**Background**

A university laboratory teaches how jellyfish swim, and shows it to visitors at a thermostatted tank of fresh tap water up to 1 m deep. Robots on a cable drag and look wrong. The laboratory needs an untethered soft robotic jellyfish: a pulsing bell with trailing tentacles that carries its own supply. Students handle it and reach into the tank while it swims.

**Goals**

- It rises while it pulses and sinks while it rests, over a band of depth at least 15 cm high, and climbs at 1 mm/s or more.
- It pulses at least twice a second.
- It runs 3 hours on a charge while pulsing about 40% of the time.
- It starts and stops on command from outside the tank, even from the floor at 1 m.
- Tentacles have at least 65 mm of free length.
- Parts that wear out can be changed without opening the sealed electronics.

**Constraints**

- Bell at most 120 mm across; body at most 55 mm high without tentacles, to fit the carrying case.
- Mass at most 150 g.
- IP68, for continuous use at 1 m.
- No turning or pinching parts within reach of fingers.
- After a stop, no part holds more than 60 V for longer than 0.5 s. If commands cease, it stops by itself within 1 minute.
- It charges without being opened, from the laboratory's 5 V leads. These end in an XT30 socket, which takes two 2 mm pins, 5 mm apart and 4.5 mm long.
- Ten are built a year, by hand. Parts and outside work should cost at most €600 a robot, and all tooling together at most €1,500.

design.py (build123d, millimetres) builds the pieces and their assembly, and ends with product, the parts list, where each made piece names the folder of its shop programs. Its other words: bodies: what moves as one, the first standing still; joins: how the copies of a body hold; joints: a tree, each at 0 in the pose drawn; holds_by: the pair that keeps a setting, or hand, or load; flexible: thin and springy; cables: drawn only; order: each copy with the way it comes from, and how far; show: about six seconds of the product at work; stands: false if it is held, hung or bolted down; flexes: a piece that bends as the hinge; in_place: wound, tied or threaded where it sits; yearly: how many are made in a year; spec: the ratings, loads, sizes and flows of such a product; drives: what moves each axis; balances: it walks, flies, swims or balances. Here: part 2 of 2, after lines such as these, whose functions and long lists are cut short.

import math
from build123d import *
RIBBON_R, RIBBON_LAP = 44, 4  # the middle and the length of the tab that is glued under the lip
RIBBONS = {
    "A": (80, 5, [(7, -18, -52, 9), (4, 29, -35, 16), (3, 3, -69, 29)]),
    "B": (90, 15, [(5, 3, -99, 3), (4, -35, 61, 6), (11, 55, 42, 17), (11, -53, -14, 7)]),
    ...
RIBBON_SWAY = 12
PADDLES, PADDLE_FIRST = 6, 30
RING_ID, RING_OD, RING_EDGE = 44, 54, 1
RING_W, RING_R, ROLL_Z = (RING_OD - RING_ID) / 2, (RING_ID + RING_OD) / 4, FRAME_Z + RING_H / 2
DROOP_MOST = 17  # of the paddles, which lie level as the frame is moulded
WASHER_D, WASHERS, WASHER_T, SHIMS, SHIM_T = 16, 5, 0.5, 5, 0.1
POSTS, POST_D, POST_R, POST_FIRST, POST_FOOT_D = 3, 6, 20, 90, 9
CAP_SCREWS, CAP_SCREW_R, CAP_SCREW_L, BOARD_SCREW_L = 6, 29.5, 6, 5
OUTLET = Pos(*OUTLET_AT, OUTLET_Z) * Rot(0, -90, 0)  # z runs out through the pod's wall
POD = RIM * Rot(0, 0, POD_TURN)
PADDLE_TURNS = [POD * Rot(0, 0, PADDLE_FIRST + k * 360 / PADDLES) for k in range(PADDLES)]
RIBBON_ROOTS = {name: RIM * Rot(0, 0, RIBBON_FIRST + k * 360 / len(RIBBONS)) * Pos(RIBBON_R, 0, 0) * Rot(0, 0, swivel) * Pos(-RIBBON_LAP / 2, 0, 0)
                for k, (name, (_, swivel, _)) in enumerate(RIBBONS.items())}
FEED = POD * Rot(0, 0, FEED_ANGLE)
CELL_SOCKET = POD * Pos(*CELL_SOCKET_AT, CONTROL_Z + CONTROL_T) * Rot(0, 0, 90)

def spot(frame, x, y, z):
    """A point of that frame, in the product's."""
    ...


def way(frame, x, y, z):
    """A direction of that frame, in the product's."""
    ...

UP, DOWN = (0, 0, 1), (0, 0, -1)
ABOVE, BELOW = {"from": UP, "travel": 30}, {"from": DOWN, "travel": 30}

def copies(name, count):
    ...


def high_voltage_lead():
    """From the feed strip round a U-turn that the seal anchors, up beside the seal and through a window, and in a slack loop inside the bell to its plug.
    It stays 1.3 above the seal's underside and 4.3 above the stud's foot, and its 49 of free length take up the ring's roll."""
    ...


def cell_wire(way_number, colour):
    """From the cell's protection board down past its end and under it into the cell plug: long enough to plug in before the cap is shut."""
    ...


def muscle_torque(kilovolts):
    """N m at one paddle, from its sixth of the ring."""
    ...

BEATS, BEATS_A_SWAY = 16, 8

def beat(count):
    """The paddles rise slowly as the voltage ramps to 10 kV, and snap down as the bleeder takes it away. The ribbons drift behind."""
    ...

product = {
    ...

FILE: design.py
    "joins": [
        *[[copy, "Pod cup-1", "glue"] for copy in copies("Post insert", POSTS)],
        *[[copy, "Float cap-1", "glue"] for copy in copies("Cap insert", CAP_SCREWS)],
        ["Ground bush-1", "Pod cup-1", "glue"],
        ["Ground bush-1", "High-voltage board-1", "solder"],
        *[[copy, "Pod cup-1", "glue"] for copy in copies("Charging pin", 2)],
        *[[copy, "High-voltage board-1", "solder"] for copy in copies("Charging pin", 2)],
        ["Transformer-1", "High-voltage board-1", "solder"],
        ["Link plug-1", "High-voltage board-1", "solder"],
        ["Lead socket-1", "High-voltage board-1", "solder"],
        ["Lead socket-1", "Pod cup-1", "glue"],
        ["Lead plug-1", "Lead socket-1", "press"],
        ["Link socket-1", "Control board-1", "solder"],
        ["Cell socket-1", "Control board-1", "solder"],
        ["Cell plug-1", "Cell socket-1", "press"],
        ["Cell tape-1", "Float cap-1", "glue"],
        ["Cell-1", "Cell tape-1", "glue"],
        ["Lower film-1", "Upper film-1", "glue"],  # by their own tack
        ["Electrode-1", "Lower film-1", "glue"],  # the grease only clings, and is shut in by the films
        ["Frame-1", "Upper film-1", "overmould"],  # frame, hub and seal are cured on the primed films
        ["Hub-1", "Upper film-1", "overmould"],
        ["Lead seal-1", "Lower film-1", "overmould"],
        ["Lead seal-1", "Frame-1", "overmould"],
        ["Lead seal-1", "Feed strip-1", "overmould"],
        ["Clamp ring-1", "Lower film-1", "glue"],  # by the film's own adhesive
        ["Bell-1", "Underside-1", "snap"],
        *[[f"Ribbon {name}-1", "Bell-1", "glue"] for name in RIBBONS],  # with silicone adhesive
    ],
    "joints": [
        # Each paddle's stalk is stuck to a lobe of the lower film, over 8 x 8, by the film's own adhesive.
        # The whole ring rolls, and the films' lobes with it; it is drawn upright as moulded, with a hinge for each paddle at its inner face
        *[{"name": f"paddle {k + 1}", "type": "hinge", "on": "bell", "moves": f"paddle {k + 1}", "at": spot(turn, RING_ID / 2, 0, ROLL_Z), "axis": way(turn, 0, 1, 0),
           "range": [0, DROOP_MOST], "flexes": "Lower film-1"} for k, turn in enumerate(PADDLE_TURNS)],
        *[{"name": f"ribbon {name}", "type": "hinge", "on": "bell", "moves": f"ribbon {name}", "at": spot(root, RIBBON_LAP, 0, 0), "axis": way(root, 0, 1, 0),
           "range": [-RIBBON_SWAY, RIBBON_SWAY], "flexes": f"Ribbon {name}-1", "holds_by": "load"} for name, root in RIBBON_ROOTS.items()],
    ],
    # 72 megohms empty the 585 pF of muscle and ladder with a time constant of 0.04 s, so the paddles make most of their 5 degrees
    # down in 0.03 s, and rise in 0.24 s. Their 2300 mm2 give a mean thrust, less the return stroke, of 0.18 to 0.35 mN at 10 kV (0.13 at most at 8 kV):
    # the weight of 18 to 35 mg, and up to 4.5 mm/s against the drag of bell and ribbons. Over 10 cm above and below its trim depth the robot
    # is 3 to 15 mg heavy, so at 10 kV it rises while it beats and sinks while it rests.
    # There is one muscle and one voltage for all six paddles; each is listed with its sixth
    "drives": [{"joint": f"paddle {k + 1}", "by": ["Upper film-1", f"Paddle-{k + 1}"], "rated": muscle_torque(8), "peak": muscle_torque(10), "speed": 200} for k in range(PADDLES)],
    # Rails: cell 3.7 V, 0.25 A while it beats and 0.7 A peak, through fuse and main transistor to microcontroller, regulator and boost converter;
    # 3.3 V, 5 mA, from the regulator to the 433 MHz receiver;
    # 13.8 V, 0.16 A peak, from the boost converter to the gate driver and, by the link, to the transformer's primary;
    # 2 to 10 kV, 165 microamps with the bleeder's share, from the multiplier by socket, plug and red lead to the feed strip, and back through water, stud and bush;
    # 5 V, 0.15 A, from the charging pins by the link to the charger. The link also brings the bleeder's reading to the microcontroller.
    # A magnet on one side of the crown latches the main transistor on, and on the other side drops it, each by a reed switch.
    # That, a remote stop or the watchdog ends the drive, and the bleeder empties the muscle in 0.25 s. Each command lets it beat for 30 s
    # at most, so it stops by itself if the remote fails; and a charger on the pins holds the microcontroller in reset.
    # The remote is an ordinary 10 mW key fob. Tap water takes 18 dB a metre from its signal, which leaves 15 dB in hand on the floor
    # of a tank 1 m deep. The receiver listens at rest and in the pause of every beat, while the converters are off.
    "cables": [high_voltage_lead(), *[cell_wire(k, colour) for k, colour in enumerate(("black", "yellow", "red"))]],
    "order": [
        {"put": ["Pod cup-1"]},
        {"put": ["Ground bush-1", *copies("Post insert", POSTS)], **ABOVE},
        {"group": "supply", "steps": [{"put": ["High-voltage board-1"]}, {"put": ["Transformer-1", "Link plug-1", *copies("Charging pin", 2)], **ABOVE}]},
        {"put": ["@supply"], **ABOVE},
        {"put": ["Lead socket-1"], "from": way(POD * OUTLET, *UP), "travel": 20},
        {"put": ["Potting-1"], "in_place": "poured"},  # on primer and under vacuum, in two lifts, the first up to the board
        {"group": "control", "steps": [{"put": ["Control board-1"]}, {"put": ["Link socket-1", "Cell socket-1"], **ABOVE}]},
        {"put": ["@control"], **ABOVE},
        {"put": copies("Board screw", POSTS), **ABOVE},  # then the board's top is brushed with silicone, as its underside was before, all but the cell socket's mouth and, underneath, the link's holes; the top coat also closes the gap round the board
        {"put": ["Cell plug-1"], "path": [[4 * v for v in way(CELL_SOCKET, 0, -1, 0)], [0, 0, 20]]},  # it hangs on the cell, with the cap held open beside it
        {"put": ["O-ring-1"], **ABOVE},
        {"group": "float", "steps": [{"put": ["Float cap-1"]}, {"put": ["Cell tape-1", *copies("Cap insert", CAP_SCREWS)], **BELOW}, {"put": ["Cell-1"], **BELOW}]},
        {"put": ["@float"], **ABOVE},
        {"put": copies("Cap screw", CAP_SCREWS), **BELOW},
        {"put": ["Underside-1"], **BELOW},
        {"group": "muscle", "steps": [
            {"put": ["Lower film-1"]},
            {"put": ["Electrode-1"], "in_place": "poured"},  # brushed on through a mask
            {"put": ["Upper film-1"], **ABOVE},
            {"put": ["Hub-1"], **ABOVE},
            {"put": ["Frame-1"], **ABOVE},  # the laser cut follows here
            {"put": ["Clamp ring-1"], **BELOW},
            {"put": ["Feed strip-1"], "from": way(FEED, 1, 0, 0), "travel": 10},  # with its lead, into the pocket that the cut has opened
            {"put": ["Lead seal-1"], "from": way(FEED, 1, 0, 0), "travel": 20},  # cured in place round strip and lead, on primer and under vacuum
            {"put": ["Hub weight-1"], **ABOVE},
            {"put": copies("Paddle", PADDLES), **BELOW}]},
        {"put": ["@muscle"], **BELOW},
        {"put": ["Lead plug-1"], "from": way(POD * OUTLET, *UP), "travel": 25},  # it hangs on the muscle's lead, and is passed up through a window
        *[{"put": [copy], **BELOW} for copy in ["Trim washer-1", *copies("Trim shim", SHIMS), *copies("Trim washer", WASHERS)[1:]]],
        {"put": ["Ballast stud-1"], **BELOW},
        {"put": ["Bell-1"], "from": UP, "travel": 45},
        *[{"put": [f"Ribbon {name}-1"], "path": [[0, 0, -0.5], [40 * v for v in way(root, 1, 0, 0)]]} for name, root in RIBBON_ROOTS.items()],
    ],
    "show": [{"light": True, "seconds": 0.2}, *[stroke for count in range(BEATS) for stroke in beat(count)]],
    "balances": True,
    "stands": False,
    "spec": {"grams": 126, "volts": 3.7, "watts": 0.37, "run_hours": 3, "ip": 68},
}
